We make pick-up heads for packaging machines and sell them through dealers, who fit and service them. They want a compact pneumatic vacuum suction gripper with its own lift, to draw carton blanks down out of a magazine.

1. Volume is 500 a year. Works cost is at most 290 euros, with tooling spread over five years.
2. It stands upright and grips from below. Stroke 30 mm, payload 1 kg, centred.
3. Blanks are limp, 300 to 400 mm long, and must not sag between grips. Some arrive at 120 °C. Grip at least 20 N at 60 kPa below atmosphere.
4. Push at the blank is at least 50 N at 6 bar. Some plants run 10 bar.
5. Working speed is 0.3 m/s. It must survive 0.8 m/s with the payload, for when a stop dumps the air.
6. The lifter fits within 300 mm wide, 40 mm deep (hoses and leads apart) and 190 mm high when down. The whole set weighs at most 1.2 kg.
7. Machines hold it from the front by four M4 screws on a 20 mm square, or from below by two M4 screws with 7 mm centring sleeves, 50 by 19 mm apart.
8. It reports both ends of the lift over EtherCAT, with six spare inputs for the customer's sensors. Supply is 24 V DC. Supply and bus arrive on M8 plugs and carry on to the next station. The electronics draw 3 W without sensors and are sealed to IP65.
9. The electronics sit beside the lifter in a space 35 by 130 mm, on two M3 screws 23 by 109 mm apart.
10. Air and vacuum come by 6 mm tube. The customer has the valves and ejector.
11. Dealers replace worn gripping parts by hand, and everything else with common tools.

We turn, mill, grind and assemble here. Outside firms supply castings, sheet work, extrusions, mouldings, springs, plating, heat treatment and circuit boards.

# The design

**Peeling a limp blank**

The blank leaves the magazine downwards, so weight helps me and the grip is there to peel. I start with the cups. Two cups near the ends of a 300 mm blank would stand 250 mm apart. A third in the middle halves that span, and since sag grows with the fourth power of the span, it falls at least sixteenfold. I take three cups at 125 mm pitch.

A 19 mm lip opens to 17.8 mm inside: 249 mm² × 0.06 N/mm² = 14.9 N. A soft lip folds in under vacuum, so I count on two thirds, about 10 N. Three cups give 30 N. Two would give 20 N and leave nothing over the target. Blanks at 120 °C rule out nitrile, which hardens, so the cups are compression-moulded silicone. Each has one fold, to follow a bowed blank, and stretches over a barb so that a dealer can change it by hand.

The cups stand on nickel-plated brass stems in a crossbar 264 × 19 × 10 mm. Its thickness comes from the threads: the stem enters 6 mm from above and the vacuum fitting 3.5 mm from below, which leaves 0.5 mm between them. The bar is milled aluminium. In steel it would weigh about 0.25 kg more and take the set past 1.2 kg.

The vacuum line hangs 14 mm under the bar: two elbows, a tee and a Y whose free leg takes the customer's tube. Four 8 mm stainless standoffs leave 36 mm free over an 8 mm aluminium adapter plate, and the Y clears that plate by about 8 mm.

**Thirty millimetres of guided lift**

A finished guided cylinder and a finished bus module would, by my estimate, take most of the 290 euros. We turn, mill and grind ourselves, so I design both.

The slide is about 0.54 kg by estimate, so with the payload it weighs 1.54 × 9.81 = 15 N. A 10 mm bore at 6 bar pushes 47 N, less 5 N for the slide, which misses the 50 N at the blank. A 12 mm bore gives 113 mm² × 0.6 = 68 N, or 63 N at the cups before seal friction. Coming back, the 6 mm rod leaves 85 mm² and 51 N, well above what the cups can hold.

For guidance I weigh a ball rail beside a plain cylinder against two round rods flanking the piston. The rail is stiffer, but card dust reaches its balls and it costs more than plain bushes. The rods also keep everything in one flat body, 60 × 28 × 66 mm. They are 10 mm stainless 420, hardened and ground, 41 mm apart, each in two PTFE-lined bushes 15 mm long. At full stroke a rod's end is still 0.3 mm below its lower bush, so the full 30 mm of bearing stays in use but for the rod's chamfer.

The body is sawn from our own solid extrusion, which brings the two undercut switch slots with it. At 66 mm each we use some 35 m a year, so one pressing lasts several years. The air ducts are drilled first, in the solid, then the three bores are cut in one set-up. Each duct passes in front of a guide bore and slants into the cylinder. The wall left beside the upper bush is 0.95 mm. Hard anodising gives the seals their running surface.

A yoke joins the three rods 3 mm above the body. It is steel, though aluminium would save some 70 g. Its pockets hold the rods by their flats while the screws are turned. At 2 N m on a guide rod, flats 5.9 mm wide put about 340 N on each corner, over less than 2 mm of depth. Aluminium would bruise there.

**Stopping the slide**

At 0.3 m/s the loaded slide carries ½ × 1.54 × 0.3² = 0.07 J. When a stop dumps the air, it can fall 30 mm and reach √(2 × 9.81 × 0.03) = 0.77 m/s, so the 0.8 m/s case is real: 0.49 J. Shock absorbers would need room and money. I use two moulded polyurethane rings, 4 mm thick, one at each end. I estimate that the hard blow squeezes one by 1.3 mm at 1.1 kN, still to be tested. At the bottom, metal would meet after 2 mm.

That blow sets other parts. The end caps are held by circlips in grooves 0.3 mm deep: 1100 N / 13.5 mm² = 81 MPa on the aluminium, half its yield of about 160 MPa. The piston's M3 screw at 1 N m has 1000 / (0.2 × 3) = 1.7 kN of preload. Tightening scatter can leave 1.25 kN, close to the estimated blow, so the preload must be measured before release. The piston is two equal turned halves round a bought ring magnet, which works the switches through the wall.

**Wires that stay still**

Two magnetic switches sit in the body's front slots, so nothing electric moves. Their leads loop clear of the crossbar to an input box, 116 × 30 mm. It has eight sensor sockets in two staggered rows, with supply in and out at one end and bus in and out at the other. Base and cover are moulded in glass-filled nylon. One board hangs from the cover. After the base is glued on, the box is filled with clear resin, which seals it and lets the lamps reach their light pipes. A gasketed box could be repaired, but twelve sockets would each need their own seal to the shell. Dealers change this box whole. The supply and bus cables are drawn rising above the lowered cups, into the blank's path, and must be rerouted below it.

**Putting it together**

Bushes and wipers go into the body, then the rear cap and its circlip. The piston goes in greased, then the front cap, guide rods and yoke. Next come plugs, throttles and switches, and a proof test at 15 bar. The adapter with its standoffs follows, then the crossbar with its vacuum line, and the cups last. Service takes hexagon keys, spanners and circlip pliers.

Two things the fitter must know. The front mounting screws' counterbores run 1.4 mm into the switch slots, so for a front mounting the switches come out, and go back once those screws are tight. The upper throttle's tube port ends 2.5 mm under the adapter, so it is swivelled about 10° forward to lead its tube past, and the lower one about 15° to pass the upper.

**Against the list**

- Cost: not costed; that has to be done before release, with tooling over 2500 sets. Our own cylinder and box, the extruded body, plain bushes and bar-turned parts serve it at 500 a year.
- Stroke: met, 30 mm between the bumpers' contacts.
- Payload: the lift carries it centred, 68 N against 15 N; the cups' hold is to be tested. I allow 0.45 N m on the yoke until a life test says more, which 1 kg reaches 46 mm off centre. A jam on one outer cup brings up to 113 N × 125 mm = 14 N m, far beyond that; the guides and yoke screws have to be worked out for it.
- Sag, and grip of 20 N: to be tested; I expect 30 N. All three cups share one line, so one uncovered cup spoils the vacuum for all; 300 mm blanks must lie within 15 mm of centre.
- 120 °C: silicone suits it; cup life is to be tested. Silicone can leave traces on card that is printed later, so the buyer must say whether any is; if so, the cups need another rubber.
- Push: to be tested; 63 N leaves 13 N for the friction of seals and wipers.
- 10 bar: to be proof tested.
- Speed: 0.3 m/s is set at the throttles. Surviving 0.8 m/s is to be tested. There is no brake, and throttles don't hold back an empty cylinder, so the customer needs a soft-start valve.
- Size: met; 272 of 300 mm wide over the cups, 164 of 190 mm high when down, about 36 of 40 mm deep with the throttles swivelled.
- Mass: met by estimate, 0.98 of 1.2 kg.
- Mountings, M8 connections and 6 mm tubes: met in pattern, 20 × 20 and 50 × 19 mm, the front mounting only with the switches out while it is screwed up. The 7 mm sleeve recesses still need an H7 fit.
- Six spare inputs: met in sockets, eight in all. Their signals and the end signals over EtherCAT: to be tested, once the board has a circuit; it is drawn bare.
- 3 W: to be tested; I expect 24 V × 0.12 A = 2.9 W.
- IP65: to be tested, and only with a plug or cap on every socket. Caps for the eight left open aren't in the model yet.
- Electronics space: met, 30 × 116 mm in 35 × 130, screws 23 × 109 mm apart.
- Service: met, with two spare sets. Cups come off by hand, and the cylinder or the box is changed whole with common tools. The pressed bushes, and the rod seal, which is shut in behind one of them, need a press, so we sell them already pressed in: one set is the front cap, the other the body. Both are fitted with hexagon keys, spanners and circlip pliers, but a worn guide bush costs the customer a new body. The front cap is packed with a thimble that leads its seal over the rod's flats. The rod bush lets nothing thicker than the rod through, so the thimble is a round-nosed steel pin as thick as the rod, slotted to straddle the flats.

design.py (build123d, millimetres) builds the pieces and their assembly, and ends with product, the parts list, where each made piece names the folder of its shop programs. Its other words: bodies: what moves as one, the first standing still; joins: how the copies of a body hold; joints: a tree, each at 0 in the pose drawn; stops: copies that meet at the end of a range; cables: drawn only; order: each copy with the way it comes from, and how far; show: about six seconds of the product at work; stands: false if it is held, hung or bolted down; mounted: what a wall, door or bench holds; part_of: the larger machine; in_place: wound, tied or threaded where it sits; yearly: how many are made in a year; spec: the ratings, loads, sizes and flows of such a product; drives: what moves each axis; tools: tool points with their payload; tolerances: datums, sizes and fits that matter, by piece. Part 1 of 2:

FILE: design.py
"""Three-cup vacuum lifter on a guided air cylinder, with its two position switches and their fieldbus input box."""
from math import radians, tan

from build123d import *


# ---- Fasteners
PITCH = {3: 0.5, 4: 0.7, 5: 0.8, 8: 1}  # M8 is the connectors' M8 x 1
TAP_DRILL = {3: 2.5, 4: 3.3, 5: 4.2}
CLEARANCE = {3: 3.4, 4: 4.5}
COUNTERBORE = {3: (6.5, 3.4), 4: (8, 4.4)}  # across, deep
CAP_HEAD = {3: (5.5, 2.5), 4: (7, 3)}  # ISO 4762: across, key
DRILL_POINT = 140
EDGE = 0.3  # broken edges and mouths
LEAD_IN = 0.4
RUN_PLAY, PRESS = 0.05, 0.04  # off and on the shaft
GASKET_D, GASKET_T = 7.2, 0.5  # M5 air port, ISO 16030

# ---- Cylinder body
BODY_W, BODY_D, BODY_H, BODY_R = 60, 28, 66, 0.4
BORE, STROKE = 12, 30
GUIDE_D, GUIDE_PITCH = 10, 41
GUIDE_XS = (-GUIDE_PITCH / 2, GUIDE_PITCH / 2)
GUIDE_CLEAR_D, GUIDE_SEAT_D, GUIDE_BUSH_L, GUIDE_BUSHES = 10.5, 12, 15, 2  # ISO 3547 wrapped bushes, two to a rod
WIPER_D, WIPER_GROOVE_W, WIPER_MOUTH_D, WIPER_LAND = 15, 2.2, 13, 1  # the wiper's heel lies in a groove, under a land
VENT_X, VENT_W, VENT_H = 18.5, 3, 0.6  # the guide bores breathe to the back when the foot is bolted down
CAP_D, CAP_SEAT_H = 14, 7.5
CLIP_GROOVE_D, CLIP_GROOVE_W, CLIP_LAND, CLIP_T = 14.6, 1.1, 1, 1  # DIN 472 14 x 1
SLOT_X, SLOT_MOUTH, SLOT_W, SLOT_LIP, SLOT_DEPTH, SLOT_R = 4.2, 5.3, 6.4, 1.2, 4.8, 0.4  # sensor T-slot 8
MOUNT_PITCH, MOUNT_Z, MOUNT_SINK = 20, 34, 9
FOOT_HOLES = ((-25, 9.5), (25, -9.5))
FOOT_THREAD, FOOT_DRILL, SLEEVE_RECESS_D, SLEEVE_RECESS_H = 9, 11.5, 7, 1.6  # for 7 mm centring sleeves
PORT_ZS, SIDE_PORT_Y, FRONT_PORT_X = (9.5, 54.5), -10, -12.5
SIDE_PORT_THREAD, SIDE_PORT_DRILL, FRONT_PORT_THREAD, FRONT_PORT_DRILL = 4.6, 6.2, 6.6, 8
DUCT_D, DUCT_ANGLE, DUCT_L = 3, 12, 24.6  # from the middle of a side port, past the guide bore
RELIEF_D, RELIEF_H, RELIEF_LEAD = 12.6, 3.7, 0.25  # each duct opens into a relief, so that no seal meets its edge
DUCT_X = -BODY_W / 2 + SIDE_PORT_DRILL / 2
WIPER_SEAT_H = WIPER_LAND + WIPER_GROOVE_W
GUIDE_BUSH_Z = BODY_H - WIPER_SEAT_H - GUIDE_BUSHES * GUIDE_BUSH_L
MOUNT_HOLES = [(i * MOUNT_PITCH / 2, MOUNT_Z + k * MOUNT_PITCH / 2) for i, k in ((-1, -1), (-1, 1), (1, 1), (1, -1))]

CAP_L, CAP_PLAY, CAP_GROOVE_D, SEAL_GROOVE_W, SEAL_CORD = 5.3, 0.08, 11.6, 2, 1.5
STOP_D, STOP_H = 11.4, 1  # the rod bush's flange is the upper stop
FRONT_CAP_EXTRA, CAP_LIP, CAP_LIP_D = 2, 1.2, 6.5
ROD_D, ROD_BUSH_D, ROD_BUSH_GRIP, ROD_SEAL_H = 6, 9, 3.4, 2.5
ROD_BUSH_BORE = ROD_D + 0.02  # it closes to size as it is pressed in
PISTON_D, PISTON_T, PISTON_GROOVE_D, PISTON_LAND = 11.8, 4, 9.5, 1
MAGNET_D, MAGNET_T, HUB_D, MAGNET_PLAY = 11.5, 2, 7.5, 0.1
PISTON_RECESS_H, PISTON_HOLE_D = 3, 3.1  # the recess takes the rod's end in one half and the screw's head in the other
GLAND_D, GLAND_W, GLAND_LAND, GLAND_CORD = 4.5, 1.3, 0.8, 1  # on the rod, inside the recess
BUMPER_D, BUMPER_BORE, BUMPER_T, BUMPER_LIP, BUMPER_DRAFT = 10.6, 6.4, 4, 1.2, 1
AIR_GROOVES, AIR_GROOVE_W, AIR_GROOVE_H = 4, 1, 0.5  # let the air onto the whole piston while it lies on its stop
NECK_D, NECK_W, STUD_HEAD_H = 5, 1.3, 0.7  # a bumper's lip snaps into this neck, on the rod and on the rear cap's stud
ROD_THREAD, ROD_DRILL, ROD_FLATS, GUIDE_FLATS, FLATS_L = 7, 9, 5, 8, 4.5
GUIDE_L, GUIDE_FLATS_L = 68.5, 2.5  # while the rear bumper gives, the rod's end stays inside the foot and its flats stay above the wiper
M4_THREAD, M4_DRILL = 9.8, 12.5
FRONT_CAP_L, FRONT_SEAT_H = CAP_L + FRONT_CAP_EXTRA, CAP_SEAT_H + FRONT_CAP_EXTRA
PISTON_HALF_L = PISTON_T + MAGNET_T / 2
PISTON_WEB = PISTON_HALF_L - PISTON_RECESS_H
PISTON_Z = CAP_SEAT_H + BUMPER_T + PISTON_HALF_L  # the magnet's middle, retracted
ROD_FOOT_Z = PISTON_Z + PISTON_WEB
FRONT_CAP_Z = BODY_H - FRONT_SEAT_H

# ---- Yoke, adapter, standoffs and crossbar
YOKE_W, YOKE_D, YOKE_T, YOKE_R, YOKE_GAP = 58, 26, 10, 1, 3
RECESS_H, RECESS_PLAY = 2, 0.2  # the ends of rods and standoffs are sunk
KEY_POCKET_R = 1.6  # the yoke's pockets key the rods by their flats while the screws are turned
ROD_ENDS = ((GUIDE_XS[0], 4, GUIDE_D, GUIDE_FLATS), (0, 3, ROD_D, ROD_FLATS), (GUIDE_XS[1], 4, GUIDE_D, GUIDE_FLATS))  # x, screw, rod, across flats
TOOL_PITCH, EDGE_THREAD, EDGE_DRILL = 20, 5.5, 7.2
DOWEL_D, DOWEL_L, DOWEL_X, DOWEL_SINK, DOWEL_DRILL = 3, 8, 10, 5, (2.85, 6)
DOWEL_HOLE_D, DOWEL_HOLE_H = 3.1, 4
ADAPTER_L, ADAPTER_T, ARM_W, PAD_L, PAD_W, ADAPTER_R = 150, 8, 18, 58, 28, 1
STANDOFF_D, STANDOFF_L, STANDOFF_XS = 8, 40, (-69, -59, 59, 69)
BAR_L, BAR_W, BAR_T, BAR_R = 264, 19, 10, 8
CUP_PITCH = 125
CUP_XS = (-CUP_PITCH, 0, CUP_PITCH)
TOOL_HOLES = [(i * TOOL_PITCH / 2, j * TOOL_PITCH / 2) for i, j in ((-1, -1), (-1, 1), (1, 1), (1, -1))]
YOKE_Z = BODY_H + YOKE_GAP
ROD_TOP_Z = YOKE_Z + RECESS_H
ROD_L = ROD_TOP_Z - ROD_FOOT_Z
ADAPTER_Z = YOKE_Z + YOKE_T
STANDOFF_Z = ADAPTER_Z + ADAPTER_T - RECESS_H
BAR_Z = STANDOFF_Z + STANDOFF_L - RECESS_H

# ---- Stems and cups
STEM_HEX, STEM_HEX_D, STEM_HEX_L, COLLAR_D, COLLAR_T = 7, 8, 10.5, 13, 2.5
STEM_THREAD_L, STEM_RELIEF_D, STEM_RELIEF_W = 6.5, 3.8, 1.3
BARB_NECK_D, BARB_D, BARB_NECK_L, BARB_L, BARB_LAND = 5.5, 7.5, 2.5, 2.2, 0.6
STEM_BORE, STEM_BORE_L, STEM_THROAT = 3, 14, 2  # narrower under the thread, to leave a wall there
CUP_NECK_D, CUP_NECK_H, CUP_FOLD_D, CUP_FOLD_Z, CUP_RIM = 11.5, 4.5, 22, 9.8, 1.4
CUP_WAIST_D, CUP_WAIST_Z, CUP_LIP_D, CUP_H, CUP_LIP_T, CUP_WALL, CUP_STRETCH = 11.5, 14, 19, 17.5, 0.6, 1, 0.3
STEM_Z = BAR_Z + BAR_T + GASKET_T
CUP_Z = STEM_Z + STEM_HEX_L + COLLAR_T

# ---- Push-in fittings for 6 x 4 tube, ISO 14743
TUBE_D, TUBE_BORE, TUBE_INSERT = 6, 4, 13
BARREL_D, RELEASE_D, RELEASE_T, RELEASE_NECK_D, RELEASE_NECK_L = 11, 9.6, 1.2, 7.6, 1.6
FITTING_DROP, FITTING_BOSS_D, FITTING_BOSS_H, FITTING_WAIST_D = 14, 7.6, 6, 9.6
FITTING_HEX, FITTING_THREAD_L, FITTING_BORE, FITTING_PIVOT_D, FITTING_PIVOT_L = 7, 4, 2.5, 5.5, 3
ELBOW_L, ELBOW_HEEL, TEE_HALF = 18.5, 3.8, 15.5
UNION_L, UNION_LEG, UNION_EAR_D, UNION_EAR_L, UNION_EAR_AT = 32, 5.3, 5.6, 10, (11.5, 7.8)
ELBOW_SWIVEL, TEE_SWIVEL, UNION_SWIVEL, UNION_DROOP, UNION_ROLL, UNION_GAP = 8, 4, 12, 6, 22, 3
TUBE_BOW = (65, 8.4)  # where the long tubes pass behind the standoffs
LINE_Z = BAR_Z - FITTING_DROP

# ---- Throttles and switches
BANJO_D, BANJO_L, BANJO_NECK_D, BANJO_PORT_D, BANJO_PORT_AT, BANJO_PORT_H = 9.6, 12, 8.4, 11.6, 7.5, 22
THROTTLE_FOOT, THROTTLE_SHANK_D, THROTTLE_HEX, THROTTLE_HEX_L, THROTTLE_THREAD_L, THROTTLE_BORE = 1, 5.5, 8, 2.5, 3.8, 2
LOCK_NUT_D, LOCK_NUT_T, GLAND_NECK_L, KNOB_D, KNOB_L, KNOB_Z = 7.4, 1.4, 1.5, 5, 4, 20
NEEDLE_SEAT_Z, NEEDLE_TIP_Z = 5, 5.2
SWITCH_L, SWITCH_PLAY = 32, 0.2  # left senses extended, right retracted; they slide out at the top under the raised yoke
SENSING_AT = 8  # from a switch's tip
SWITCH_ZS = (PISTON_Z + STROKE + SENSING_AT - SWITCH_L / 2, PISTON_Z - SENSING_AT + SWITCH_L / 2)

# ---- Input box; M8 connectors to IEC 61076-2-104
BOX_AT = (-108.5, -18)
BOX_W, BOX_L, BOX_SEAM, BOX_H, BOX_R, BOX_EDGE_R, BOX_DRAFT = 30, 116, 16, 26.5, 1.5, 0.8, 1
BOX_WALL, BOX_ROOF, INSIDE_R, TONGUE_W, TONGUE_H, TONGUE_PLAY = 2, 2.5, 0.5, 0.9, 1, 0.1
LUG_INSET, SCOOP_R, BUS_STEP_Y, BUS_STEP_H = 3.5, 3.1, 38, 1.5
JOG_X, JOG = 5.5, 2  # the front end steps back on its right, at 45 degrees
SOCKET_X, SOCKET_PITCH, END_SOCKET_Y = 7, 18, 45.5
RING_D, RING_H, SLEEVE_D, SLEEVE_L, SLEEVE_THREAD, INSERT_D, INSERT_FOOT_D = 10.4, 1.5, 9, 8.5, 5, 5.2, 6.6
KNURL_RISE, KNURL_RIBS, KEY_GROOVE_D, KEY_GROOVE_W, KEY_GROOVE_Z = 0.1, 18, 8.2, 1, -5.3  # the knurl bites into the cover, the groove keys into the resin
# An insert stands 0.3 off its sleeve's axis at worst: the bore leaves it 0.4, and its O-ring is squeezed 0.4
SLEEVE_BORE, INLET_BORE, INSERT_GLAND_D, INSERT_GLAND_L, INSERT_CORD, INSERT_GAP = 6, 5.6, 7.4, 2, 1.5, 0.2
INSERT_COLLAR_D, INSERT_COLLAR_T, SHIELD_SPRING_W = 8.4, 0.8, 1.5  # the collar shuts the O-ring's gland
M8_PINS = {3: {1: (-1.7, 0), 3: (1.7, 0), 4: (0, -1.7)}, 4: {1: (-1.7, 0.5), 2: (-1.1, -1.45), 3: (1.7, 0.5), 4: (1.1, -1.45)}}
PIN_D, PIN_L, INLET_THREAD = 1, 4, 5
TAG_L, TAG_W, TAG_T, TAG_X, TAG_SINK, TAG_RIB = 10, 4.5, 1, 8, 0.6, 0.1
NAME_TAG_Y = -37.5
PIPE_D, PIPE_GRIP, PIPE_L, PIPE_PITCH, SUPPLY_LAMP_AT = 2, 0.05, 10, 4, (6, -38.5)
BUS_PIPE_L = PIPE_L + BUS_STEP_H  # all pipes end at one height over their lamps
BOARD_T, BOARD_TOP, BOARD_GAP, BOARD_HOLE_D = 1.6, 15, 0.5, 2.4
BOARD_SCREWS, BOARD_SCREW_HEAD = ((-9, -31.5), (9, -4.5), (9, 31.5)), (4.2, 1.8)
BOSS_D, BOSS_PILOT, BOSS_PILOT_L, PIN_DRAFT, BOARD_SCREW_L = 4.6, 1.8, 8.8, 0.6, 9.5
PEGS = ((-9, 5), (3.5, -52))  # they set the board to the sleeves, the first in a round hole and the second in a slot
PEG_D, PEG_L, PEG_POST_D, PEG_POST_GAP, PEG_HOLE_D, PEG_SLOT_L = 2, 2.4, 3, 0.3, 2.1, 2.8
FILL_HOLE_D, FILL_HOLE_AT = 3, (-1.5, -52)  # lets the resin through the board
POUR_HOLES, POUR_D, POUR_FLARE_D = (FILL_HOLE_AT, (-7, 51.5)), 4, 5  # filler and vent in the floor; the resin sets in them like rivets
PLUG_NUT_D, PLUG_NUT_L, PLUG_L, PLUG_THREAD, PLUG_NECK_D, PLUG_SHELL_L = 9.8, 7, 37, 4.5, 6, 12
LUGS = [(s * (BOX_W / 2 - LUG_INSET), s * (BOX_L / 2 - LUG_INSET)) for s in (-1, 1)]
INPUTS = [(SOCKET_X * (-1) ** k, (k - 3.5) * SOCKET_PITCH / 2) for k in range(8)]
SUPPLY_IN, SUPPLY_OUT = (-SOCKET_X, -END_SOCKET_Y), (SOCKET_X, -END_SOCKET_Y)
BUS_IN, BUS_OUT = (-SOCKET_X, END_SOCKET_Y), (SOCKET_X, END_SOCKET_Y)
SWITCH_INPUTS = (INPUTS[2], INPUTS[6])
TAGS = [*[(-x / SOCKET_X * TAG_X, y) for x, y in INPUTS], (-TAG_X, NAME_TAG_Y)]
INPUT_LAMPS = [(0, y) for _, y in INPUTS]
SUPPLY_LAMPS = [(SUPPLY_LAMP_AT[0] + k * PIPE_PITCH, SUPPLY_LAMP_AT[1]) for k in (0, 1)]
BUS_LAMPS = [(0, END_SOCKET_Y + k * PIPE_PITCH + 1) for k in (-1, 0, 1)]
SOCKET_SEATS = [*[(*at, BOX_H) for at in (*INPUTS, SUPPLY_IN, SUPPLY_OUT)], *[(*at, BOX_H + BUS_STEP_H) for at in (BUS_IN, BUS_OUT)]]
RIM_Z = BOX_H + RING_H

# ---- Cables
LEAD_D, SUPPLY_CABLE_D, BUS_CABLE_D = 3, 4.7, 6
TIE_W, TIE_T, TIE_HEAD = 2.5, 0.9, 3.6
MARKER_L, MARKER_W, MARKER_T, MARKER_FOOT = 16, 7, 2, 5
BUS_MARKER_L, BUS_MARKER_WALL = 20, 0.8


# ================================================================ Shared sketches and cutters
def half_section(*points, plane=Plane.XZ):
    """A profile of (radius, height) points, to be revolved."""
    with BuildSketch(plane) as profile:
        Polygon(*points, align=None)
    return profile.sketch


def point_length(d):
    return d / 2 / tan(radians(DRILL_POINT / 2))


def blind_hole(d, depth, core, core_depth):
    """Cutter for a hole down from z = 0: a broken mouth, a threaded or reamed part, then the drill's hole and point."""
    with BuildPart() as hole:
        revolve(half_section((0, 0), (d / 2 + EDGE, 0), (d / 2, -EDGE), (d / 2, -depth), (core / 2, -depth),
                             (core / 2, -core_depth), (0, -core_depth - point_length(core))), Axis.Z)
    return hole.part


def tapped_hole(size, thread, drilled):
    return blind_hole(size, thread, TAP_DRILL[size], drilled)


def hexagon(across_flats, z):
    with BuildSketch(Plane.XY.offset(z)) as flats:
        RegularPolygon(across_flats / 2, 6, major_radius=False)
    return flats.sketch


def rims(part, radius, z):
    """The circular edges of that radius at that height."""
    return [e for e in part.edges().filter_by(GeomType.CIRCLE) if abs(e.radius - radius) < 0.001 and abs(e.center().Z - z) < 0.001]


UP = (Align.CENTER, Align.CENTER, Align.MIN)
DOWN = (Align.CENTER, Align.CENTER, Align.MAX)
UNDERSIDE = Plane(origin=(0, 0, 0), x_dir=(1, 0, 0), z_dir=(0, 0, -1))  # its y is the piece's -y


# ================================================================ Cylinder
def body_section():
    """The extruded outline, with the two sensor slots in its front."""
    front = -BODY_D / 2
    with BuildSketch() as section:
        RectangleRounded(BODY_W, BODY_D, BODY_R)
        with Locations((-SLOT_X, front), (SLOT_X, front)):
            Rectangle(SLOT_MOUTH, 2 * SLOT_LIP, mode=Mode.SUBTRACT)
        with Locations((-SLOT_X, front + SLOT_LIP), (SLOT_X, front + SLOT_LIP)):
            RectangleRounded(SLOT_W, SLOT_DEPTH - SLOT_LIP, SLOT_R, align=(Align.CENTER, Align.MIN), mode=Mode.SUBTRACT)
    return section.sketch


def duct():
    with BuildPart() as hole:
        revolve(half_section((0, 0), (DUCT_D / 2, 0), (DUCT_D / 2, DUCT_L), (0, DUCT_L + point_length(DUCT_D))), Axis.Z)
    return hole.part


def make_cylinder_body():
    top, front = Plane.XY.offset(BODY_H), Plane.XZ.offset(BODY_D / 2)
    left = Plane(origin=(-BODY_W / 2, 0, 0), x_dir=(0, -1, 0), z_dir=(-1, 0, 0))
    with BuildPart() as body:
        extrude(body_section(), BODY_H)
        Hole(BORE / 2)
        for face, seat in ((UNDERSIDE, CAP_SEAT_H), (top, FRONT_SEAT_H)):
            with Locations(face):
                CounterBoreHole(RELIEF_D / 2, CAP_D / 2, seat, seat + RELIEF_H)
                with Locations((0, 0, -CLIP_LAND)):
                    Cylinder(CLIP_GROOVE_D / 2, CLIP_GROOVE_W, align=DOWN, mode=Mode.SUBTRACT)
        with Locations(*[(x, 0, BODY_H) for x in GUIDE_XS]):
            CounterBoreHole(GUIDE_CLEAR_D / 2, GUIDE_SEAT_D / 2, BODY_H - GUIDE_BUSH_Z)
            Cylinder(WIPER_MOUTH_D / 2, WIPER_LAND, align=DOWN, mode=Mode.SUBTRACT)
            with Locations((0, 0, -WIPER_LAND)):
                Cylinder(WIPER_D / 2, WIPER_GROOVE_W, align=DOWN, mode=Mode.SUBTRACT)
        chamfer(rims(body, CAP_D / 2, 0) + rims(body, CAP_D / 2, BODY_H), LEAD_IN)
        chamfer(rims(body, GUIDE_SEAT_D / 2, BODY_H - WIPER_SEAT_H), LEAD_IN)
        chamfer(rims(body, WIPER_MOUTH_D / 2, BODY_H), EDGE)
        chamfer(rims(body, BORE / 2, CAP_SEAT_H + RELIEF_H) + rims(body, BORE / 2, FRONT_CAP_Z - RELIEF_H), RELIEF_LEAD)
        with Locations((-VENT_X, 0), (VENT_X, 0)):
            Box(VENT_W, BODY_D / 2, VENT_H, align=(Align.CENTER, Align.MIN, Align.MIN), mode=Mode.SUBTRACT)
        with Locations(front), Locations(*MOUNT_HOLES):
            CounterBoreHole(CLEARANCE[4] / 2, COUNTERBORE[4][0] / 2, MOUNT_SINK)
        with Locations(UNDERSIDE), Locations(*[(x, -y) for x, y in FOOT_HOLES]):
            add(tapped_hole(4, FOOT_THREAD, FOOT_DRILL), mode=Mode.SUBTRACT)
            Cylinder(SLEEVE_RECESS_D / 2, SLEEVE_RECESS_H, align=DOWN, mode=Mode.SUBTRACT)
        with Locations(front), Locations(*[(FRONT_PORT_X, z) for z in PORT_ZS]):
            add(tapped_hole(5, FRONT_PORT_THREAD, FRONT_PORT_DRILL), mode=Mode.SUBTRACT)
        with Locations(left), Locations(*[(-SIDE_PORT_Y, z) for z in PORT_ZS]):
            add(tapped_hole(5, SIDE_PORT_THREAD, SIDE_PORT_DRILL), mode=Mode.SUBTRACT)
        with Locations(*[Pos(DUCT_X, SIDE_PORT_Y, z) * Rot(Z=DUCT_ANGLE) * Rot(Y=90) for z in PORT_ZS]):
            add(duct(), mode=Mode.SUBTRACT)
    return body.part


def cap_blank(length):
    """The plug that both caps start from: its shoulder at z = 0, the O-ring's groove next to it."""
    with BuildPart() as cap:
        Cylinder((CAP_D - CAP_PLAY) / 2, length, align=UP)
        chamfer(cap.edges().filter_by(GeomType.CIRCLE), EDGE)
        low, high = (CAP_L - SEAL_GROOVE_W) / 2, (CAP_L + SEAL_GROOVE_W) / 2
        revolve(half_section((CAP_GROOVE_D / 2, low), (CAP_D, low), (CAP_D, high), (CAP_GROOVE_D / 2, high)), Axis.Z, mode=Mode.SUBTRACT)
    return cap.part


def make_rear_cap():
    with BuildPart() as cap:
        add(cap_blank(CAP_L))
        Cylinder(NECK_D / 2, NECK_W, align=DOWN)
        with Locations((0, 0, -NECK_W)):
            Cylinder(ROD_D / 2, STUD_HEAD_H, align=DOWN)
        chamfer(rims(cap, ROD_D / 2, -NECK_W - STUD_HEAD_H), LEAD_IN)
    return cap.part


def make_front_cap():
    with BuildPart() as cap:
        add(cap_blank(FRONT_CAP_L))
        with Locations(UNDERSIDE):
            CounterBoreHole(CAP_LIP_D / 2, ROD_BUSH_D / 2, FRONT_CAP_L - CAP_LIP)
        chamfer(rims(cap, ROD_BUSH_D / 2, 0), EDGE)
    return cap.part


def make_rod_bush():
    with BuildPart() as bush:
        Cylinder((ROD_BUSH_D + PRESS) / 2, ROD_BUSH_GRIP, align=UP)
        Cylinder(STOP_D / 2, STOP_H, align=DOWN)
        Hole(ROD_BUSH_BORE / 2)
        chamfer(bush.edges().group_by(Axis.Z)[-1] + rims(bush, ROD_BUSH_BORE / 2, -STOP_H), EDGE)
    return bush.part


def make_piston_half():
    """The hub's face, where the halves meet, is at z = 0."""
    low, high = PISTON_HALF_L - PISTON_LAND - SEAL_GROOVE_W, PISTON_HALF_L - PISTON_LAND
    with BuildPart() as half:
        Cylinder(HUB_D / 2, MAGNET_T / 2, align=UP)
        with Locations((0, 0, MAGNET_T / 2)):
            Cylinder(PISTON_D / 2, PISTON_T, align=UP)
        revolve(half_section((PISTON_GROOVE_D / 2, low), (BORE, low), (BORE, high), (PISTON_GROOVE_D / 2, high)), Axis.Z, mode=Mode.SUBTRACT)
        with Locations((0, 0, PISTON_HALF_L)):
            CounterBoreHole(PISTON_HOLE_D / 2, ROD_D / 2, PISTON_RECESS_H)
        chamfer(half.edges().group_by(Axis.Z)[-1] + rims(half, HUB_D / 2, 0), EDGE)
    return half.part


def bumper_form():
    """The bumper without the hole through its lip: its foot at z = 0, air grooves across the face that is struck."""
    with BuildPart() as form:
        Cone(BUMPER_D / 2, BUMPER_D / 2 - BUMPER_T * tan(radians(BUMPER_DRAFT)), BUMPER_T, align=UP)
        with Locations((0, 0, BUMPER_T)), PolarLocations(0, AIR_GROOVES):
            Box(BUMPER_D, AIR_GROOVE_W, AIR_GROOVE_H, align=(Align.MIN, Align.CENTER, Align.MAX), mode=Mode.SUBTRACT)
        with Locations((0, 0, BUMPER_LIP)):
            depth = BUMPER_T - BUMPER_LIP
            Cone(BUMPER_BORE / 2, BUMPER_BORE / 2 + depth * tan(radians(BUMPER_DRAFT)), depth, align=UP, mode=Mode.SUBTRACT)
    return form.part


def make_bumper():
    with BuildPart() as bumper:
        add(bumper_form())
        Hole(NECK_D / 2)
        chamfer(rims(bumper, NECK_D / 2, 0), LEAD_IN)
    return bumper.part


def rod_flats(across, length, top):
    with BuildPart() as flats:
        with Locations(*[(0, s * (across + GUIDE_D) / 2, top) for s in (-1, 1)]):
            Box(GUIDE_D, GUIDE_D, length, align=DOWN)
    return flats.part


def make_piston_rod():
    """The end that the piston is screwed to is at z = 0."""
    with BuildPart() as rod:
        Cylinder((ROD_D - RUN_PLAY) / 2, ROD_L, align=UP)
        chamfer(rod.edges().filter_by(GeomType.CIRCLE), EDGE)
        for root, z, width in ((GLAND_D, GLAND_LAND, GLAND_W), (NECK_D, PISTON_RECESS_H, NECK_W)):
            revolve(half_section((root / 2, z), (ROD_D, z), (ROD_D, z + width), (root / 2, z + width)), Axis.Z, mode=Mode.SUBTRACT)
        with Locations(UNDERSIDE, Plane.XY.offset(ROD_L)):
            add(tapped_hole(3, ROD_THREAD, ROD_DRILL), mode=Mode.SUBTRACT)
        add(rod_flats(ROD_FLATS, FLATS_L, ROD_L), mode=Mode.SUBTRACT)
    return rod.part


def make_guide_rod():
    with BuildPart() as rod:
        Cylinder((GUIDE_D - RUN_PLAY) / 2, GUIDE_L, align=UP)
        chamfer(rod.edges().filter_by(GeomType.CIRCLE), 2 * EDGE)
        with Locations((0, 0, GUIDE_L)):
            add(tapped_hole(4, M4_THREAD, M4_DRILL), mode=Mode.SUBTRACT)
        add(rod_flats(GUIDE_FLATS, GUIDE_FLATS_L, GUIDE_L), mode=Mode.SUBTRACT)
    return rod.part


def make_yoke():
    with BuildPart() as yoke:
        with BuildSketch():
            RectangleRounded(YOKE_W, YOKE_D, YOKE_R)
        extrude(amount=YOKE_T)
        chamfer(yoke.edges().group_by(Axis.Z)[0] + yoke.edges().group_by(Axis.Z)[-1], EDGE)
        for x, size, rod, flats in ROD_ENDS:
            with Locations((x, 0, YOKE_T)):
                CounterBoreHole(CLEARANCE[size] / 2, COUNTERBORE[size][0] / 2, COUNTERBORE[size][1])
            with BuildSketch(), Locations((x, 0)):
                RectangleRounded(rod + RECESS_PLAY, flats + RECESS_PLAY, KEY_POCKET_R)
            extrude(amount=RECESS_H, mode=Mode.SUBTRACT)
        chamfer([edge for mouth in yoke.faces().sort_by(Axis.Z)[0].inner_wires() for edge in mouth.edges()], EDGE)
        with Locations(*TOOL_HOLES):
            Hole(4 / 2)
        with Locations((-DOWEL_X, 0, YOKE_T), (DOWEL_X, 0, YOKE_T)):
            add(blind_hole(DOWEL_D, DOWEL_SINK, *DOWEL_DRILL), mode=Mode.SUBTRACT)
        with Locations(Plane.XZ.offset(YOKE_D / 2)), Locations(*[(x, YOKE_T / 2) for x in GUIDE_XS]):
            add(tapped_hole(4, EDGE_THREAD, EDGE_DRILL), mode=Mode.SUBTRACT)
    return yoke.part


# ================================================================ Tooling
def adapter_outline():
    blend = (PAD_W - ARM_W) / 2
    with BuildSketch() as outline:
        RectangleRounded(ADAPTER_L, ARM_W, ADAPTER_R)
        Rectangle(PAD_L + 2 * blend, PAD_W)
        with GridLocations(PAD_L + 2 * blend, PAD_W, 2, 2):
            Circle(blend, mode=Mode.SUBTRACT)
    return outline.sketch


def make_adapter_plate():
    with BuildPart() as plate:
        extrude(adapter_outline(), ADAPTER_T)
        with Locations(*TOOL_HOLES):
            Hole(CLEARANCE[4] / 2)
        with Locations(*[(x, 0, ADAPTER_T) for x in STANDOFF_XS]):
            CounterBoreHole(CLEARANCE[4] / 2, (STANDOFF_D + RECESS_PLAY) / 2, RECESS_H)
        with Locations((-DOWEL_X, 0), (DOWEL_X, 0)):
            Cylinder(DOWEL_HOLE_D / 2, DOWEL_HOLE_H, align=UP, mode=Mode.SUBTRACT)
        chamfer(rims(plate, DOWEL_HOLE_D / 2, 0), EDGE)
    return plate.part


def make_standoff():
    with BuildPart() as standoff:
        Cylinder(STANDOFF_D / 2, STANDOFF_L, align=UP)
        chamfer(standoff.edges().filter_by(GeomType.CIRCLE), LEAD_IN)
        with Locations(UNDERSIDE, Plane.XY.offset(STANDOFF_L)):
            add(tapped_hole(4, M4_THREAD, M4_DRILL), mode=Mode.SUBTRACT)
    return standoff.part


def make_crossbar():
    with BuildPart() as bar:
        with BuildSketch():
            RectangleRounded(BAR_L, BAR_W, BAR_R)
        extrude(amount=BAR_T)
        chamfer(bar.edges().group_by(Axis.Z)[0] + bar.edges().group_by(Axis.Z)[-1], EDGE)
        with Locations(*[(x, 0, BAR_T) for x in STANDOFF_XS]):
            CounterBoreHole(CLEARANCE[4] / 2, COUNTERBORE[4][0] / 2, COUNTERBORE[4][1])
        with Locations(*[(x, 0) for x in STANDOFF_XS]):
            Cylinder((STANDOFF_D + RECESS_PLAY) / 2, RECESS_H, align=UP, mode=Mode.SUBTRACT)
        with Locations(*[(x, 0) for x in CUP_XS]):
            Hole(5 / 2)  # M5 through: the stem from above, the fitting from below
    return bar.part


def make_cup_stem():
    """The shoulder that bears on the gasket is at z = 0."""
    seat = STEM_HEX_L + COLLAR_T
    barb, tip = seat + BARB_NECK_L, seat + BARB_NECK_L + BARB_L
    with BuildPart() as stem:
        Cylinder(STEM_HEX_D / 2, STEM_HEX_L, align=UP)
        extrude(hexagon(STEM_HEX, 0), STEM_HEX_L, mode=Mode.INTERSECT)
        revolve(half_section((0, -STEM_THREAD_L), (5 / 2, -STEM_THREAD_L), (5 / 2, -STEM_RELIEF_W), (STEM_RELIEF_D / 2, -STEM_RELIEF_W),
                             (STEM_RELIEF_D / 2, 0), (0, 0)), Axis.Z)
        revolve(half_section((0, STEM_HEX_L), (COLLAR_D / 2, STEM_HEX_L), (COLLAR_D / 2, seat), (BARB_NECK_D / 2, seat), (BARB_NECK_D / 2, barb),
                             (BARB_D / 2, barb), (BARB_D / 2, barb + BARB_LAND), (BARB_NECK_D / 2, tip), (0, tip)), Axis.Z)
        chamfer(rims(stem, COLLAR_D / 2, STEM_HEX_L) + rims(stem, COLLAR_D / 2, seat), EDGE)
        chamfer(rims(stem, 5 / 2, -STEM_THREAD_L), 2 * EDGE)
        with Locations((0, 0, tip)):
            CounterBoreHole(STEM_THROAT / 2, STEM_BORE / 2, STEM_BORE_L)
    return stem.part


def cup_form():
    """The cup's outside as a solid: neck, fold, waist and lip."""
    with BuildPart() as form:
        with BuildSketch(Plane.XZ) as profile:
            Polygon((0, 0), (CUP_NECK_D / 2, 0), (CUP_NECK_D / 2, CUP_NECK_H), (CUP_FOLD_D / 2, CUP_FOLD_Z - CUP_RIM / 2),
                    (CUP_FOLD_D / 2, CUP_FOLD_Z + CUP_RIM / 2), (CUP_WAIST_D / 2, CUP_WAIST_Z), (CUP_LIP_D / 2, CUP_H - CUP_LIP_T),
                    (CUP_LIP_D / 2, CUP_H), (0, CUP_H), align=None)
            fillet(profile.vertices().filter_by_position(Axis.Y, CUP_NECK_H - 0.1, CUP_WAIST_Z + 0.1), CUP_WALL * 0.8)
        revolve(axis=Axis.Z)
    return form.part


def cup_hollow():
    neck, head = (BARB_NECK_D - CUP_STRETCH) / 2, BARB_D / 2
    with BuildPart() as hollow:
        with BuildSketch(Plane.XZ) as profile:
            Polygon((0, 0), (neck, 0), (neck, BARB_NECK_L), (head, BARB_NECK_L), (head, CUP_NECK_H), (CUP_FOLD_D / 2 - CUP_WALL / 2, CUP_FOLD_Z),
                    (CUP_WAIST_D / 2 - 1.5 * CUP_WALL, CUP_WAIST_Z), (CUP_LIP_D / 2 - CUP_LIP_T, CUP_H), (0, CUP_H), align=None)
            fillet(profile.vertices().filter_by_position(Axis.Y, CUP_FOLD_Z - 0.1, CUP_WAIST_Z + 0.1), CUP_WALL * 0.8)
        revolve(axis=Axis.Z)
    return hollow.part


def make_bellows_cup():
    with BuildPart() as cup:
        add(cup_form())
        add(cup_hollow(), mode=Mode.SUBTRACT)
    return cup.part


# ================================================================ Input box
def box_outline(inset=0, z=0, scoops=True):
    """The box in plan at the seam, set in by inset; two corners are scooped out for the fixing screws."""
    with BuildSketch(Plane.XY.offset(z)) as outline:
        Rectangle(BOX_W - 2 * inset, BOX_L - 2 * inset)
        x, y = JOG_X - inset * tan(radians(45 / 2)), inset - BOX_L / 2
        Polygon((x, y), (BOX_W, y), (BOX_W, y + JOG), (x + JOG, y + JOG), align=None, mode=Mode.SUBTRACT)
        fillet(outline.vertices().sort_by_distance((x + JOG, y + JOG, 0))[0], BOX_R + inset)
        if scoops:
            with Locations(*[(x + BOX_W / 2 * (x / abs(x)), y + BOX_W / 2 * (y / abs(y))) for x, y in LUGS]):
                RectangleRounded(BOX_W + 2 * (SCOOP_R + inset), BOX_W + 2 * (SCOOP_R + inset), SCOOP_R + inset, mode=Mode.SUBTRACT)
        corners = [v for v in outline.vertices() if abs(abs(v.X) - BOX_W / 2 + inset) < 0.001 or abs(abs(v.Y) - BOX_L / 2 + inset) < 0.001]
        fillet(corners, max(BOX_R - inset, BOX_R / 2))
    return outline.sketch


def pour_hole():
    with BuildPart() as hole:
        Cone(POUR_FLARE_D / 2, POUR_D / 2, BOX_WALL, align=UP)
    return hole.part


def base_form():
    with BuildPart() as form:
        extrude(box_outline(z=BOX_SEAM, scoops=False), BOX_SEAM, dir=(0, 0, -1), taper=BOX_DRAFT)
        with Locations(*POUR_HOLES):
            add(pour_hole(), mode=Mode.SUBTRACT)
    return form.part


def base_room():
    with BuildPart() as room:
        extrude(box_outline(BOX_WALL, BOX_SEAM), BOX_SEAM - BOX_WALL, dir=(0, 0, -1), taper=BOX_DRAFT)
        fillet(room.edges().group_by(Axis.Z)[0], INSIDE_R)
    return room.part


def make_box_base():
    with BuildPart() as base:
        add(base_form())
        extrude(box_outline(BOX_WALL - TONGUE_W, BOX_SEAM), TONGUE_H)
        extrude(box_outline(BOX_WALL, BOX_SEAM), TONGUE_H, mode=Mode.SUBTRACT)
        add(base_room(), mode=Mode.SUBTRACT)
        with Locations(*LUGS):
            Cone(CLEARANCE[3] / 2, CLEARANCE[3] / 2 + BOX_SEAM * tan(radians(BOX_DRAFT / 2)), BOX_SEAM, align=UP, mode=Mode.SUBTRACT)
    return base.part


def drafted_block(inset, top, radius):
    with BuildPart() as block:
        extrude(box_outline(inset, BOX_SEAM), top - BOX_SEAM, taper=BOX_DRAFT)
        fillet(block.edges().group_by(Axis.Z)[-1], radius)
    return block.part


def stepped_block(inset, top, step_y, radius):
    """The cover's drafted shape up to top, and BUS_STEP_H higher behind step_y."""
    with BuildPart() as block:
        add(drafted_block(inset, top + BUS_STEP_H, radius))
        with Locations((0, step_y, top - 2 * radius)):
            Box(BOX_W, BOX_L, BOX_H, align=(Align.CENTER, Align.MAX, Align.MIN), mode=Mode.SUBTRACT)
        add(drafted_block(inset, top, radius))
    return block.part


def cover_form():
    """The cover's outside as a solid, with the recesses for the tags."""
    with BuildPart() as form:
        add(stepped_block(0, BOX_H, BUS_STEP_Y, BOX_EDGE_R))
        with Locations(*[(x, y, BOX_H) for x, y in TAGS]):
            Box(TAG_L, TAG_W, TAG_SINK, align=DOWN, mode=Mode.SUBTRACT)
    return form.part


def cover_room():
    return stepped_block(BOX_WALL, BOX_H - BOX_ROOF, BUS_STEP_Y + BOX_WALL, INSIDE_R)


def make_box_cover():
    ceiling = BOX_H - BOX_ROOF
    with BuildPart() as cover:
        add(cover_form())
        add(cover_room(), mode=Mode.SUBTRACT)
        extrude(box_outline(BOX_WALL - TONGUE_W - TONGUE_PLAY, BOX_SEAM), TONGUE_H + TONGUE_PLAY, mode=Mode.SUBTRACT)
        with Locations(*[(x, y, BOARD_TOP) for x, y in BOARD_SCREWS]):
            Cone(BOSS_D / 2, BOSS_D / 2 + (ceiling - BOARD_TOP) * tan(radians(BOX_DRAFT)), ceiling - BOARD_TOP, align=UP)
            taper = BOSS_PILOT_L / 2 * tan(radians(PIN_DRAFT))
            Cone(BOSS_PILOT / 2 + taper, BOSS_PILOT / 2 - taper, BOSS_PILOT_L, align=UP, mode=Mode.SUBTRACT)
        post = BOARD_TOP + PEG_POST_GAP
        with Locations(*[(x, y, post) for x, y in PEGS]):
            Cone(PEG_POST_D / 2, PEG_POST_D / 2 + (ceiling - post) * tan(radians(BOX_DRAFT)), ceiling - post, align=UP)
            Cylinder(PEG_D / 2, PEG_L, align=DOWN)
        chamfer(rims(cover, PEG_D / 2, post - PEG_L), EDGE)
        fillet([e for e in cover.edges() if abs(e.center().Z - ceiling) < 0.001 and e.geom_type == GeomType.CIRCLE and e.is_closed], INSIDE_R)
        with Locations(*INPUTS, SUPPLY_IN, SUPPLY_OUT, BUS_IN, BUS_OUT):
            Hole(SLEEVE_D / 2)
        with Locations(*INPUT_LAMPS, *SUPPLY_LAMPS, *BUS_LAMPS):
            Hole(PIPE_D / 2)
    return cover.part


def board_outline():
    return box_outline(BOX_WALL + BOARD_GAP)


def make_input_board():
    with BuildPart() as board:
        extrude(board_outline(), BOARD_T)
        with Locations(*BOARD_SCREWS):
            Hole(BOARD_HOLE_D / 2)
        with Locations(FILL_HOLE_AT):
            Hole(FILL_HOLE_D / 2)
        with BuildSketch():
            with Locations(PEGS[0]):
                Circle(PEG_HOLE_D / 2)
            with Locations(PEGS[1]):
                SlotOverall(PEG_SLOT_L, PEG_HOLE_D, rotation=90)
        extrude(amount=BOARD_T, mode=Mode.SUBTRACT)
    return board.part


def make_potting():
    """The resin fills the shut box right up, round the board and its parts; it is clear, so the lamps shine through it into their pipes."""
    with BuildPart() as resin:
        add(cover_room())
        add(base_room())
        with Locations(*POUR_HOLES):
            add(pour_hole())
        add(make_box_cover(), mode=Mode.SUBTRACT)
        with Locations((0, 0, BOARD_TOP - BOARD_T)):
            add(make_input_board(), mode=Mode.SUBTRACT)
        for x, y, z in SOCKET_SEATS:
            with Locations((x, y, z)):
                add(sleeve_shank(), mode=Mode.SUBTRACT)
                Cylinder(INSERT_FOOT_D / 2, z - BOARD_TOP, align=DOWN, mode=Mode.SUBTRACT)
                Cylinder(INSERT_COLLAR_D / 2, SLEEVE_L + INSERT_GAP + INSERT_COLLAR_T, align=DOWN, mode=Mode.SUBTRACT)
        with Locations(*[(x, y, BOX_H - PIPE_L) for x, y in (*INPUT_LAMPS, *SUPPLY_LAMPS, *BUS_LAMPS)]):
            Cylinder((PIPE_D + PIPE_GRIP) / 2, BUS_PIPE_L, align=UP, mode=Mode.SUBTRACT)
        with Locations(*[(x, y, BOARD_TOP - BOARD_T - BOARD_SCREW_HEAD[1]) for x, y in BOARD_SCREWS]):
            Cylinder(BOARD_SCREW_HEAD[0] / 2, BOX_H, align=UP, mode=Mode.SUBTRACT)
    return resin.part


# ================================================================ Bought: fasteners and seals
def make_cap_screw(size, length):
    head, key = CAP_HEAD[size]
    with BuildPart() as screw:
        Cylinder(head / 2, size, align=UP)
        Cylinder(size / 2, length, align=DOWN)
        chamfer(rims(screw, head / 2, size) + rims(screw, size / 2, -length), size / 10)
        extrude(hexagon(key, size), -0.55 * size, mode=Mode.SUBTRACT)
    return screw.part


def make_set_screw(size, length):
    with BuildPart() as screw:
        Cylinder(size / 2, length, align=DOWN)
        chamfer(rims(screw, size / 2, -length), 0.12 * size)
        extrude(hexagon(size / 2, 0), -0.4 * length, mode=Mode.SUBTRACT)
    return screw.part


def make_board_screw():
    head, high = BOARD_SCREW_HEAD
    with BuildPart() as screw:
        revolve(half_section((0, -BOARD_SCREW_L), (0.2, -BOARD_SCREW_L), (1.1, 1.8 - BOARD_SCREW_L), (1.1, 0), (head / 2, 0), (head / 2, 1),
                             (head / 3, high), (0, high)), Axis.Z)
        with Locations((0, 0, high)), PolarLocations(0, 2, angular_range=180):
            Box(2, 0.5, 1, align=DOWN, mode=Mode.SUBTRACT)
    return screw.part


def make_guide_bush():
    """A wrapped bush, at the sizes that it has in its H7 seat."""
    with BuildPart() as bush:
        Cylinder(GUIDE_SEAT_D / 2, GUIDE_BUSH_L, align=UP)
        Hole(GUIDE_D / 2)
        chamfer(bush.edges().filter_by(GeomType.CIRCLE), EDGE)
    return bush.part


def make_ring(bore, outside, height):
    with BuildPart() as ring:
        Cylinder(outside / 2, height, align=UP)
        Hole(bore / 2)
    return ring.part


def make_dowel():
    with BuildPart() as dowel:
        Cylinder(DOWEL_D / 2, DOWEL_L, align=UP)
        chamfer(dowel.edges().filter_by(GeomType.CIRCLE), EDGE)
    return dowel.part


def make_o_ring(bore, cord):
    with BuildPart() as ring:
        Torus((bore + cord) / 2, cord / 2)
    return ring.part


def make_lip_seal(shaft, seat, height):
    """A U-ring that opens toward z = 0; its lip is drawn free, inside the shaft."""
    lip, wall = shaft / 2 - 0.25, (seat - shaft) / 2
    with BuildPart() as seal:
        revolve(half_section((lip, 0), (lip + wall / 3, 0), (shaft / 2 + wall / 2, height / 2), (seat / 2 - wall / 4, 0), (seat / 2 + 0.1, 0),
                             (seat / 2, height), (shaft / 2, height)), Axis.Z)
    return seal.part


def make_wiper():
    """The heel stands on z = 0; the lip rises through the groove's mouth, and is drawn free, inside the rod."""
    lip, bore, heel = GUIDE_D / 2 - 0.2, GUIDE_D / 2 + 0.4, WIPER_GROOVE_W - 0.1
    with BuildPart() as wiper:
        revolve(half_section((bore, 0), (WIPER_D / 2, 0), (WIPER_D / 2, heel), (WIPER_MOUTH_D / 2 - 0.2, heel), (bore, WIPER_SEAT_H),
                             (lip, WIPER_SEAT_H), (lip, WIPER_SEAT_H - EDGE), (bore, WIPER_SEAT_H / 2)), Axis.Z)
    return wiper.part


def make_circlip():
    with BuildPart() as clip:
        with BuildSketch():
            Circle(CLIP_GROOVE_D / 2)
            with Locations((0, -0.4)):
                Circle(5.8, mode=Mode.SUBTRACT)
            with Locations((-2.4, -4.9), (2.4, -4.9)):
                Circle(1.6)
                Circle(0.8, mode=Mode.SUBTRACT)
            with Locations((0, -6)):
                Rectangle(2, 4, mode=Mode.SUBTRACT)
        extrude(amount=CLIP_T)
    return clip.part


# ================================================================ Bought: air fittings, tubes and switches
def tube_port(mouth, length, outside=BARREL_D):
    """A push-in port along +x, solid: barrel, neck and release collar, which ends at mouth."""
    neck = mouth - RELEASE_T - RELEASE_NECK_L
    with BuildPart() as port:
        revolve(half_section((mouth - length, 0), (mouth - length, outside / 2 - 0.8), (mouth - length + 0.8, outside / 2), (neck, outside / 2),
                             (neck, RELEASE_NECK_D / 2), (mouth - RELEASE_T, RELEASE_NECK_D / 2), (mouth - RELEASE_T, RELEASE_D / 2),
                             (mouth, RELEASE_D / 2), (mouth, 0), plane=Plane.XY), Axis.X)
    return port.part


def tube_way(mouth, start):
    """The port's socket for the tube, and the passage behind it from start."""
    stop = mouth - TUBE_INSERT
    with BuildPart() as way:
        revolve(half_section((start, 0), (start, TUBE_BORE / 2), (stop, TUBE_BORE / 2), (stop, TUBE_D / 2), (mouth, TUBE_D / 2), (mouth, 0), plane=Plane.XY), Axis.X)
    return way.part


def make_swivel_fitting(mouth, ports):
    """The plastic body of an elbow (one port) or a tee (two), under its stud."""
    with BuildPart() as fitting:
        with Locations((-ELBOW_HEEL, 0, 0)):
            Cylinder(FITTING_WAIST_D / 2, 3 * ELBOW_HEEL, rotation=(0, 90, 0), align=UP)
        fillet(fitting.edges().filter_by(GeomType.CIRCLE).sort_by(Axis.X)[0], 1.5)
        Cylinder(FITTING_BOSS_D / 2, FITTING_BOSS_H, align=UP)
        with PolarLocations(0, ports):
            add(tube_port(mouth, TUBE_INSERT + 1))
            add(tube_way(mouth, -FITTING_BORE / 2 - 0.5), mode=Mode.SUBTRACT)
        with Locations((0, 0, FITTING_BOSS_H)):
            CounterBoreHole(FITTING_BORE / 2, FITTING_PIVOT_D / 2, FITTING_PIVOT_L - 0.5, FITTING_BOSS_H)
    return fitting.part


def make_fitting_stud():
    shoulder = FITTING_DROP - GASKET_T
    with BuildPart() as stud:
        extrude(hexagon(FITTING_HEX, FITTING_BOSS_H), shoulder - FITTING_BOSS_H)
        with Locations((0, 0, shoulder)):
            Cylinder(5 / 2, FITTING_THREAD_L, align=UP)
        with Locations((0, 0, FITTING_BOSS_H)):
            Cylinder(FITTING_PIVOT_D / 2, FITTING_PIVOT_L - 0.5, align=DOWN)
        Hole(FITTING_BORE / 2)
    return stud.part


def make_y_union():
    """The single port opens at the origin; the two legs lie above and below the x axis."""
    legs = [(0, 0, s * UNION_LEG) for s in (-1, 1)]
    fork = UNION_L / 2
    with BuildPart() as union:
        with Locations(Rot(Z=180)):
            add(tube_port(0, fork))
        with Locations(*legs):
            add(tube_port(UNION_L, fork + 3))
        with BuildSketch(Plane.XZ):
            with Locations((UNION_EAR_AT[0], 0)):
                SlotCenterToCenter(2 * UNION_EAR_AT[1], UNION_EAR_D, rotation=90)
        extrude(amount=UNION_EAR_L / 2, both=True)
        with Locations(Plane.XZ), Locations(*[(UNION_EAR_AT[0], s * UNION_EAR_AT[1]) for s in (-1, 1)]):
            Hole(3.2 / 2)
        with Locations(Rot(Z=180)):
            add(tube_way(0, -fork), mode=Mode.SUBTRACT)
        with Locations(*legs):
            add(tube_way(UNION_L, fork), mode=Mode.SUBTRACT)
        with Locations((fork, 0, 0)):
            Box(3, 3, 2 * UNION_LEG + 2, mode=Mode.SUBTRACT)
    return union.part


LEFT_ELBOW = Pos(-CUP_PITCH, 0, LINE_Z) * Rot(Z=ELBOW_SWIVEL)
RIGHT_ELBOW = Pos(CUP_PITCH, 0, LINE_Z) * Rot(Z=180 - ELBOW_SWIVEL)
TEE = Pos(0, 0, LINE_Z) * Rot(Z=TEE_SWIVEL)
UNION = (TEE * Pos(TEE_HALF + UNION_GAP / 2, 0, 0) * Rot(Z=UNION_SWIVEL - TEE_SWIVEL) * Rot(Y=UNION_DROOP)
         * Pos(UNION_GAP / 2, 0, 0) * Rot(X=UNION_ROLL))


def make_tube(start, end, *between):
    """A tube from one port to another; each is given as the place of its mouth, facing +x."""
    ways = [Plane(port).x_dir for port in (start, end)]
    mouths = [port.position for port in (start, end)]
    stops = [mouth - way * TUBE_INSERT for mouth, way in zip(mouths, ways)]
    with BuildPart() as tube:
        with BuildLine() as path:
            Line(stops[0], mouths[0])
            Spline(mouths[0], *between, mouths[1], tangents=(ways[0], -ways[1]))
            Line(mouths[1], stops[1])
        with BuildSketch(Plane(stops[0], z_dir=ways[0])):
            Circle(TUBE_D / 2)
            Circle(TUBE_BORE / 2, mode=Mode.SUBTRACT)
        sweep(path=path.wire())
    return tube.part


def make_left_tube():
    return make_tube(LEFT_ELBOW * Pos(ELBOW_L, 0, 0), TEE * Rot(Z=180) * Pos(TEE_HALF, 0, 0), (-TUBE_BOW[0], TUBE_BOW[1], LINE_Z))


def make_link_tube():
    return make_tube(TEE * Pos(TEE_HALF, 0, 0), UNION * Rot(Z=180))


def make_right_tube():
    return make_tube(UNION * Pos(UNION_L, 0, UNION_LEG), RIGHT_ELBOW * Pos(ELBOW_L, 0, 0), (TUBE_BOW[0], TUBE_BOW[1], LINE_Z))


def make_throttle_banjo():
    """The throttle stands on its gasket at z = 0, its tube port along +x."""
    with BuildPart() as banjo:
        with Locations((0, 0, THROTTLE_FOOT)):
            Cylinder(BANJO_D / 2, BANJO_L, align=UP)
        chamfer(banjo.edges().filter_by(GeomType.CIRCLE), LEAD_IN)
        with Locations((0, 0, BANJO_PORT_AT)):
            Cylinder(BANJO_NECK_D / 2, BANJO_PORT_H / 2, rotation=(0, 90, 0), align=UP)
            add(tube_port(BANJO_PORT_H, TUBE_INSERT + 1, BANJO_PORT_D))
            add(tube_way(BANJO_PORT_H, 0), mode=Mode.SUBTRACT)
        Hole(THROTTLE_SHANK_D / 2)
    return banjo.part


THROTTLE_HEX_Z = THROTTLE_FOOT + BANJO_L
THROTTLE_TOP = THROTTLE_HEX_Z + THROTTLE_HEX_L + GLAND_NECK_L

def make_throttle_stem():
    with BuildPart() as stem:
        Cylinder(5 / 2, THROTTLE_THREAD_L, align=DOWN)
        Cylinder(GASKET_D / 2, THROTTLE_FOOT, align=UP)
        Cylinder(THROTTLE_SHANK_D / 2, THROTTLE_TOP, align=UP)
        extrude(hexagon(THROTTLE_HEX, THROTTLE_HEX_Z), THROTTLE_HEX_L)
        with Locations((0, 0, THROTTLE_TOP)):
            CounterBoreHole(THROTTLE_BORE / 2, 3 / 2, THROTTLE_TOP - NEEDLE_SEAT_Z)
        with Locations((0, 0, BANJO_PORT_AT)):
            Cylinder(THROTTLE_BORE / 2 + 0.2, THROTTLE_SHANK_D, rotation=(0, 90, 0), align=UP, mode=Mode.SUBTRACT)
    return stem.part


def make_throttle_needle():
    """The needle, drawn open, with its knurled knob and lock nut."""
    with BuildPart() as needle:
        revolve(half_section((0, NEEDLE_TIP_Z), (0.2, NEEDLE_TIP_Z), (THROTTLE_BORE / 2, BANJO_PORT_AT + 2), (3 / 2, BANJO_PORT_AT + 2),
                             (3 / 2, KNOB_Z), (0, KNOB_Z)), Axis.Z)
        for d, z, height in ((LOCK_NUT_D, THROTTLE_TOP, LOCK_NUT_T), (KNOB_D, KNOB_Z, KNOB_L)):
            with BuildSketch(Plane.XY.offset(z)):
                Circle(d / 2)
                with PolarLocations(d / 2, 16):
                    Circle(0.25, mode=Mode.SUBTRACT)
            extrude(amount=height)
    return needle.part


def make_position_switch():
    """Along z about its clamp screw; the body's front face is y = 0."""
    with BuildPart() as switch:
        with BuildSketch():
            Rectangle(SLOT_MOUTH - SWITCH_PLAY, SLOT_LIP, align=(Align.CENTER, Align.MIN))
            with Locations((0, SLOT_LIP)):
                RectangleRounded(SLOT_W - SWITCH_PLAY, SLOT_DEPTH - SLOT_LIP - SWITCH_PLAY, SLOT_R, align=(Align.CENTER, Align.MIN))
        extrude(amount=SWITCH_L / 2, both=True)
        with Locations(Plane.XZ):
            Hole(3 / 2)
    return switch.part


# ================================================================ Bought: connectors, tags and ties
def sleeve_shank():
    with BuildPart() as shank:
        Cylinder((SLEEVE_D - KNURL_RISE) / 2, SLEEVE_L, align=DOWN)
        chamfer(shank.edges().group_by(Axis.Z)[0], EDGE)
        with Locations((0, 0, KEY_GROOVE_Z)):
            add(make_ring(KEY_GROOVE_D, SLEEVE_D, KEY_GROOVE_W), mode=Mode.SUBTRACT)
    return shank.part


def sleeve_blank():
    """What both sleeves share: the ring, which lies on the cover at z = 0, the knurled shank, and the gland for the insert's O-ring."""
    with BuildPart() as sleeve:
        add(sleeve_shank())
        Cylinder(RING_D / 2, RING_H, align=UP)
        with PolarLocations(SLEEVE_D / 2 + KNURL_RISE - EDGE, KNURL_RIBS):
            Cylinder(EDGE, BOX_ROOF - EDGE, align=DOWN)
        with Locations((0, 0, -SLEEVE_L)):
            Cylinder(INSERT_GLAND_D / 2, INSERT_GLAND_L, align=UP, mode=Mode.SUBTRACT)
        chamfer(rims(sleeve, RING_D / 2, RING_H) + rims(sleeve, INSERT_GLAND_D / 2, -SLEEVE_L), EDGE)
    return sleeve.part


def make_socket_sleeve():
    with BuildPart() as sleeve:
        add(sleeve_blank())
        with Locations((0, 0, RING_H)):
            CounterBoreHole(SLEEVE_BORE / 2, 8 / 2, SLEEVE_THREAD)
    return sleeve.part


def make_inlet_sleeve():
    with BuildPart() as sleeve:
        add(sleeve_blank())
        Cylinder(8 / 2, RING_H + INLET_THREAD, align=UP)
        with Locations(UNDERSIDE.offset(SLEEVE_L)):
            CounterBoreHole(INLET_BORE / 2, SLEEVE_BORE / 2, SLEEVE_L + RING_H)
    return sleeve.part


def make_contact_insert(poles, top, male=False, shielded=False):
    """It stands on the board at z = 0 and reaches up to top; a shield spring on its collar bears on the sleeve's end."""
    foot = top - RING_H - SLEEVE_L - INSERT_GAP - BOARD_TOP
    with BuildPart() as insert:
        Cylinder(INSERT_FOOT_D / 2, foot, align=UP)
        with Locations((0, 0, foot)):
            Cylinder(INSERT_COLLAR_D / 2, INSERT_COLLAR_T, align=DOWN)
        if shielded:
            with BuildSketch(Plane.XY.offset(foot)):
                Circle(INSERT_COLLAR_D / 2)
                Circle(INSERT_GLAND_D / 2, mode=Mode.SUBTRACT)
                Rectangle(SHIELD_SPRING_W, SLEEVE_D, mode=Mode.INTERSECT)
            extrude(amount=INSERT_GAP)
        Cylinder(INSERT_D / 2, top - BOARD_TOP, align=UP)
        chamfer(rims(insert, INSERT_D / 2, top - BOARD_TOP), 0.2)
        with Locations(*[(x, y, top - BOARD_TOP) for x, y in M8_PINS[poles].values()]):
            Cylinder(PIN_D / 2, PIN_L, align=UP if male else DOWN, mode=Mode.ADD if male else Mode.SUBTRACT)
    return insert.part


def make_plug_nut(female=False, shell=0):
    """The knurled coupling, on a shielded plug with the metal shell above it; z = 0 is the rim of the socket's ring."""
    with BuildPart() as nut:
        with BuildSketch():
            Circle(PLUG_NUT_D / 2)
            with PolarLocations(PLUG_NUT_D / 2, 20):
                Circle(0.3, mode=Mode.SUBTRACT)
        extrude(amount=PLUG_NUT_L)
        if shell:
            Cylinder(PLUG_NUT_D / 2 - 0.4, PLUG_NUT_L + shell, align=UP)
        if female:
            Cylinder(8 / 2, INLET_THREAD + 0.5, align=UP, mode=Mode.SUBTRACT)
        else:
            Cylinder(8 / 2, PLUG_THREAD, align=DOWN)
        Hole(PLUG_NECK_D / 2)
    return nut.part


def make_plug_grip(poles, grip_d, tail_d, female=False, shell=0):
    """The moulded grip with its ribbed strain relief and its contacts, on the same zero as the nut."""
    foot, waist = PLUG_NUT_L + shell, PLUG_L - 10
    with BuildPart() as grip:
        revolve(half_section((0, foot), (grip_d / 2 - 0.5, foot), (grip_d / 2, foot + 1),
                             (grip_d / 2 - 0.2, waist), (tail_d / 2, PLUG_L), (0, PLUG_L)), Axis.Z)
        with Locations(*[(0, 0, waist + 2.5 * k) for k in (1, 2, 3)]):
            add(make_ring(tail_d - 0.6, grip_d, 0.8), mode=Mode.SUBTRACT)
        with Locations((0, 0, foot)):
            Cylinder(PLUG_NECK_D / 2, foot - INLET_THREAD - 0.5 if female else foot, align=DOWN)
        Cylinder(INSERT_D / 2, PLUG_NUT_L, align=UP)
        with Locations(*M8_PINS[poles].values()):
            Cylinder(PIN_D / 2, PIN_L, align=UP if female else DOWN, mode=Mode.SUBTRACT if female else Mode.ADD)
    return grip.part


def make_light_pipe(length):
    with BuildPart() as pipe:
        Cylinder((PIPE_D + PIPE_GRIP) / 2, length, align=DOWN)
        chamfer(rims(pipe, (PIPE_D + PIPE_GRIP) / 2, -length), EDGE)
        Cone(PIPE_D / 2 + EDGE, PIPE_D / 2, EDGE, align=UP)
    return pipe.part


def make_label_tag():
    with BuildPart() as tag:
        Box(TAG_L - TAG_RIB, TAG_W - TAG_RIB, TAG_T, align=UP)
        chamfer(tag.edges().group_by(Axis.Z)[-1], EDGE)
        with GridLocations(TAG_L / 2, TAG_W + 2 * (TAG_RIB - EDGE), 2, 2):
            Cylinder(EDGE, TAG_SINK, align=UP)
    return tag.part


def make_cable_tie(d, cables=1):
    """Round one cable along z, or two that lie side by side along y; its head is toward +x."""
    with BuildPart() as tie:
        with BuildSketch():
            RectangleRounded(d + 2 * TIE_T, cables * d + 2 * TIE_T, d / 2 + TIE_T - 0.01)
            RectangleRounded(d, cables * d, d / 2 - 0.01, mode=Mode.SUBTRACT)
        extrude(amount=TIE_W / 2, both=True)
        with Locations((d / 2 + TIE_T / 2, 0, 0)):
            Box(TIE_HEAD, TIE_HEAD, TIE_HEAD, align=(Align.MIN, Align.CENTER, Align.CENTER))
    return tie.part
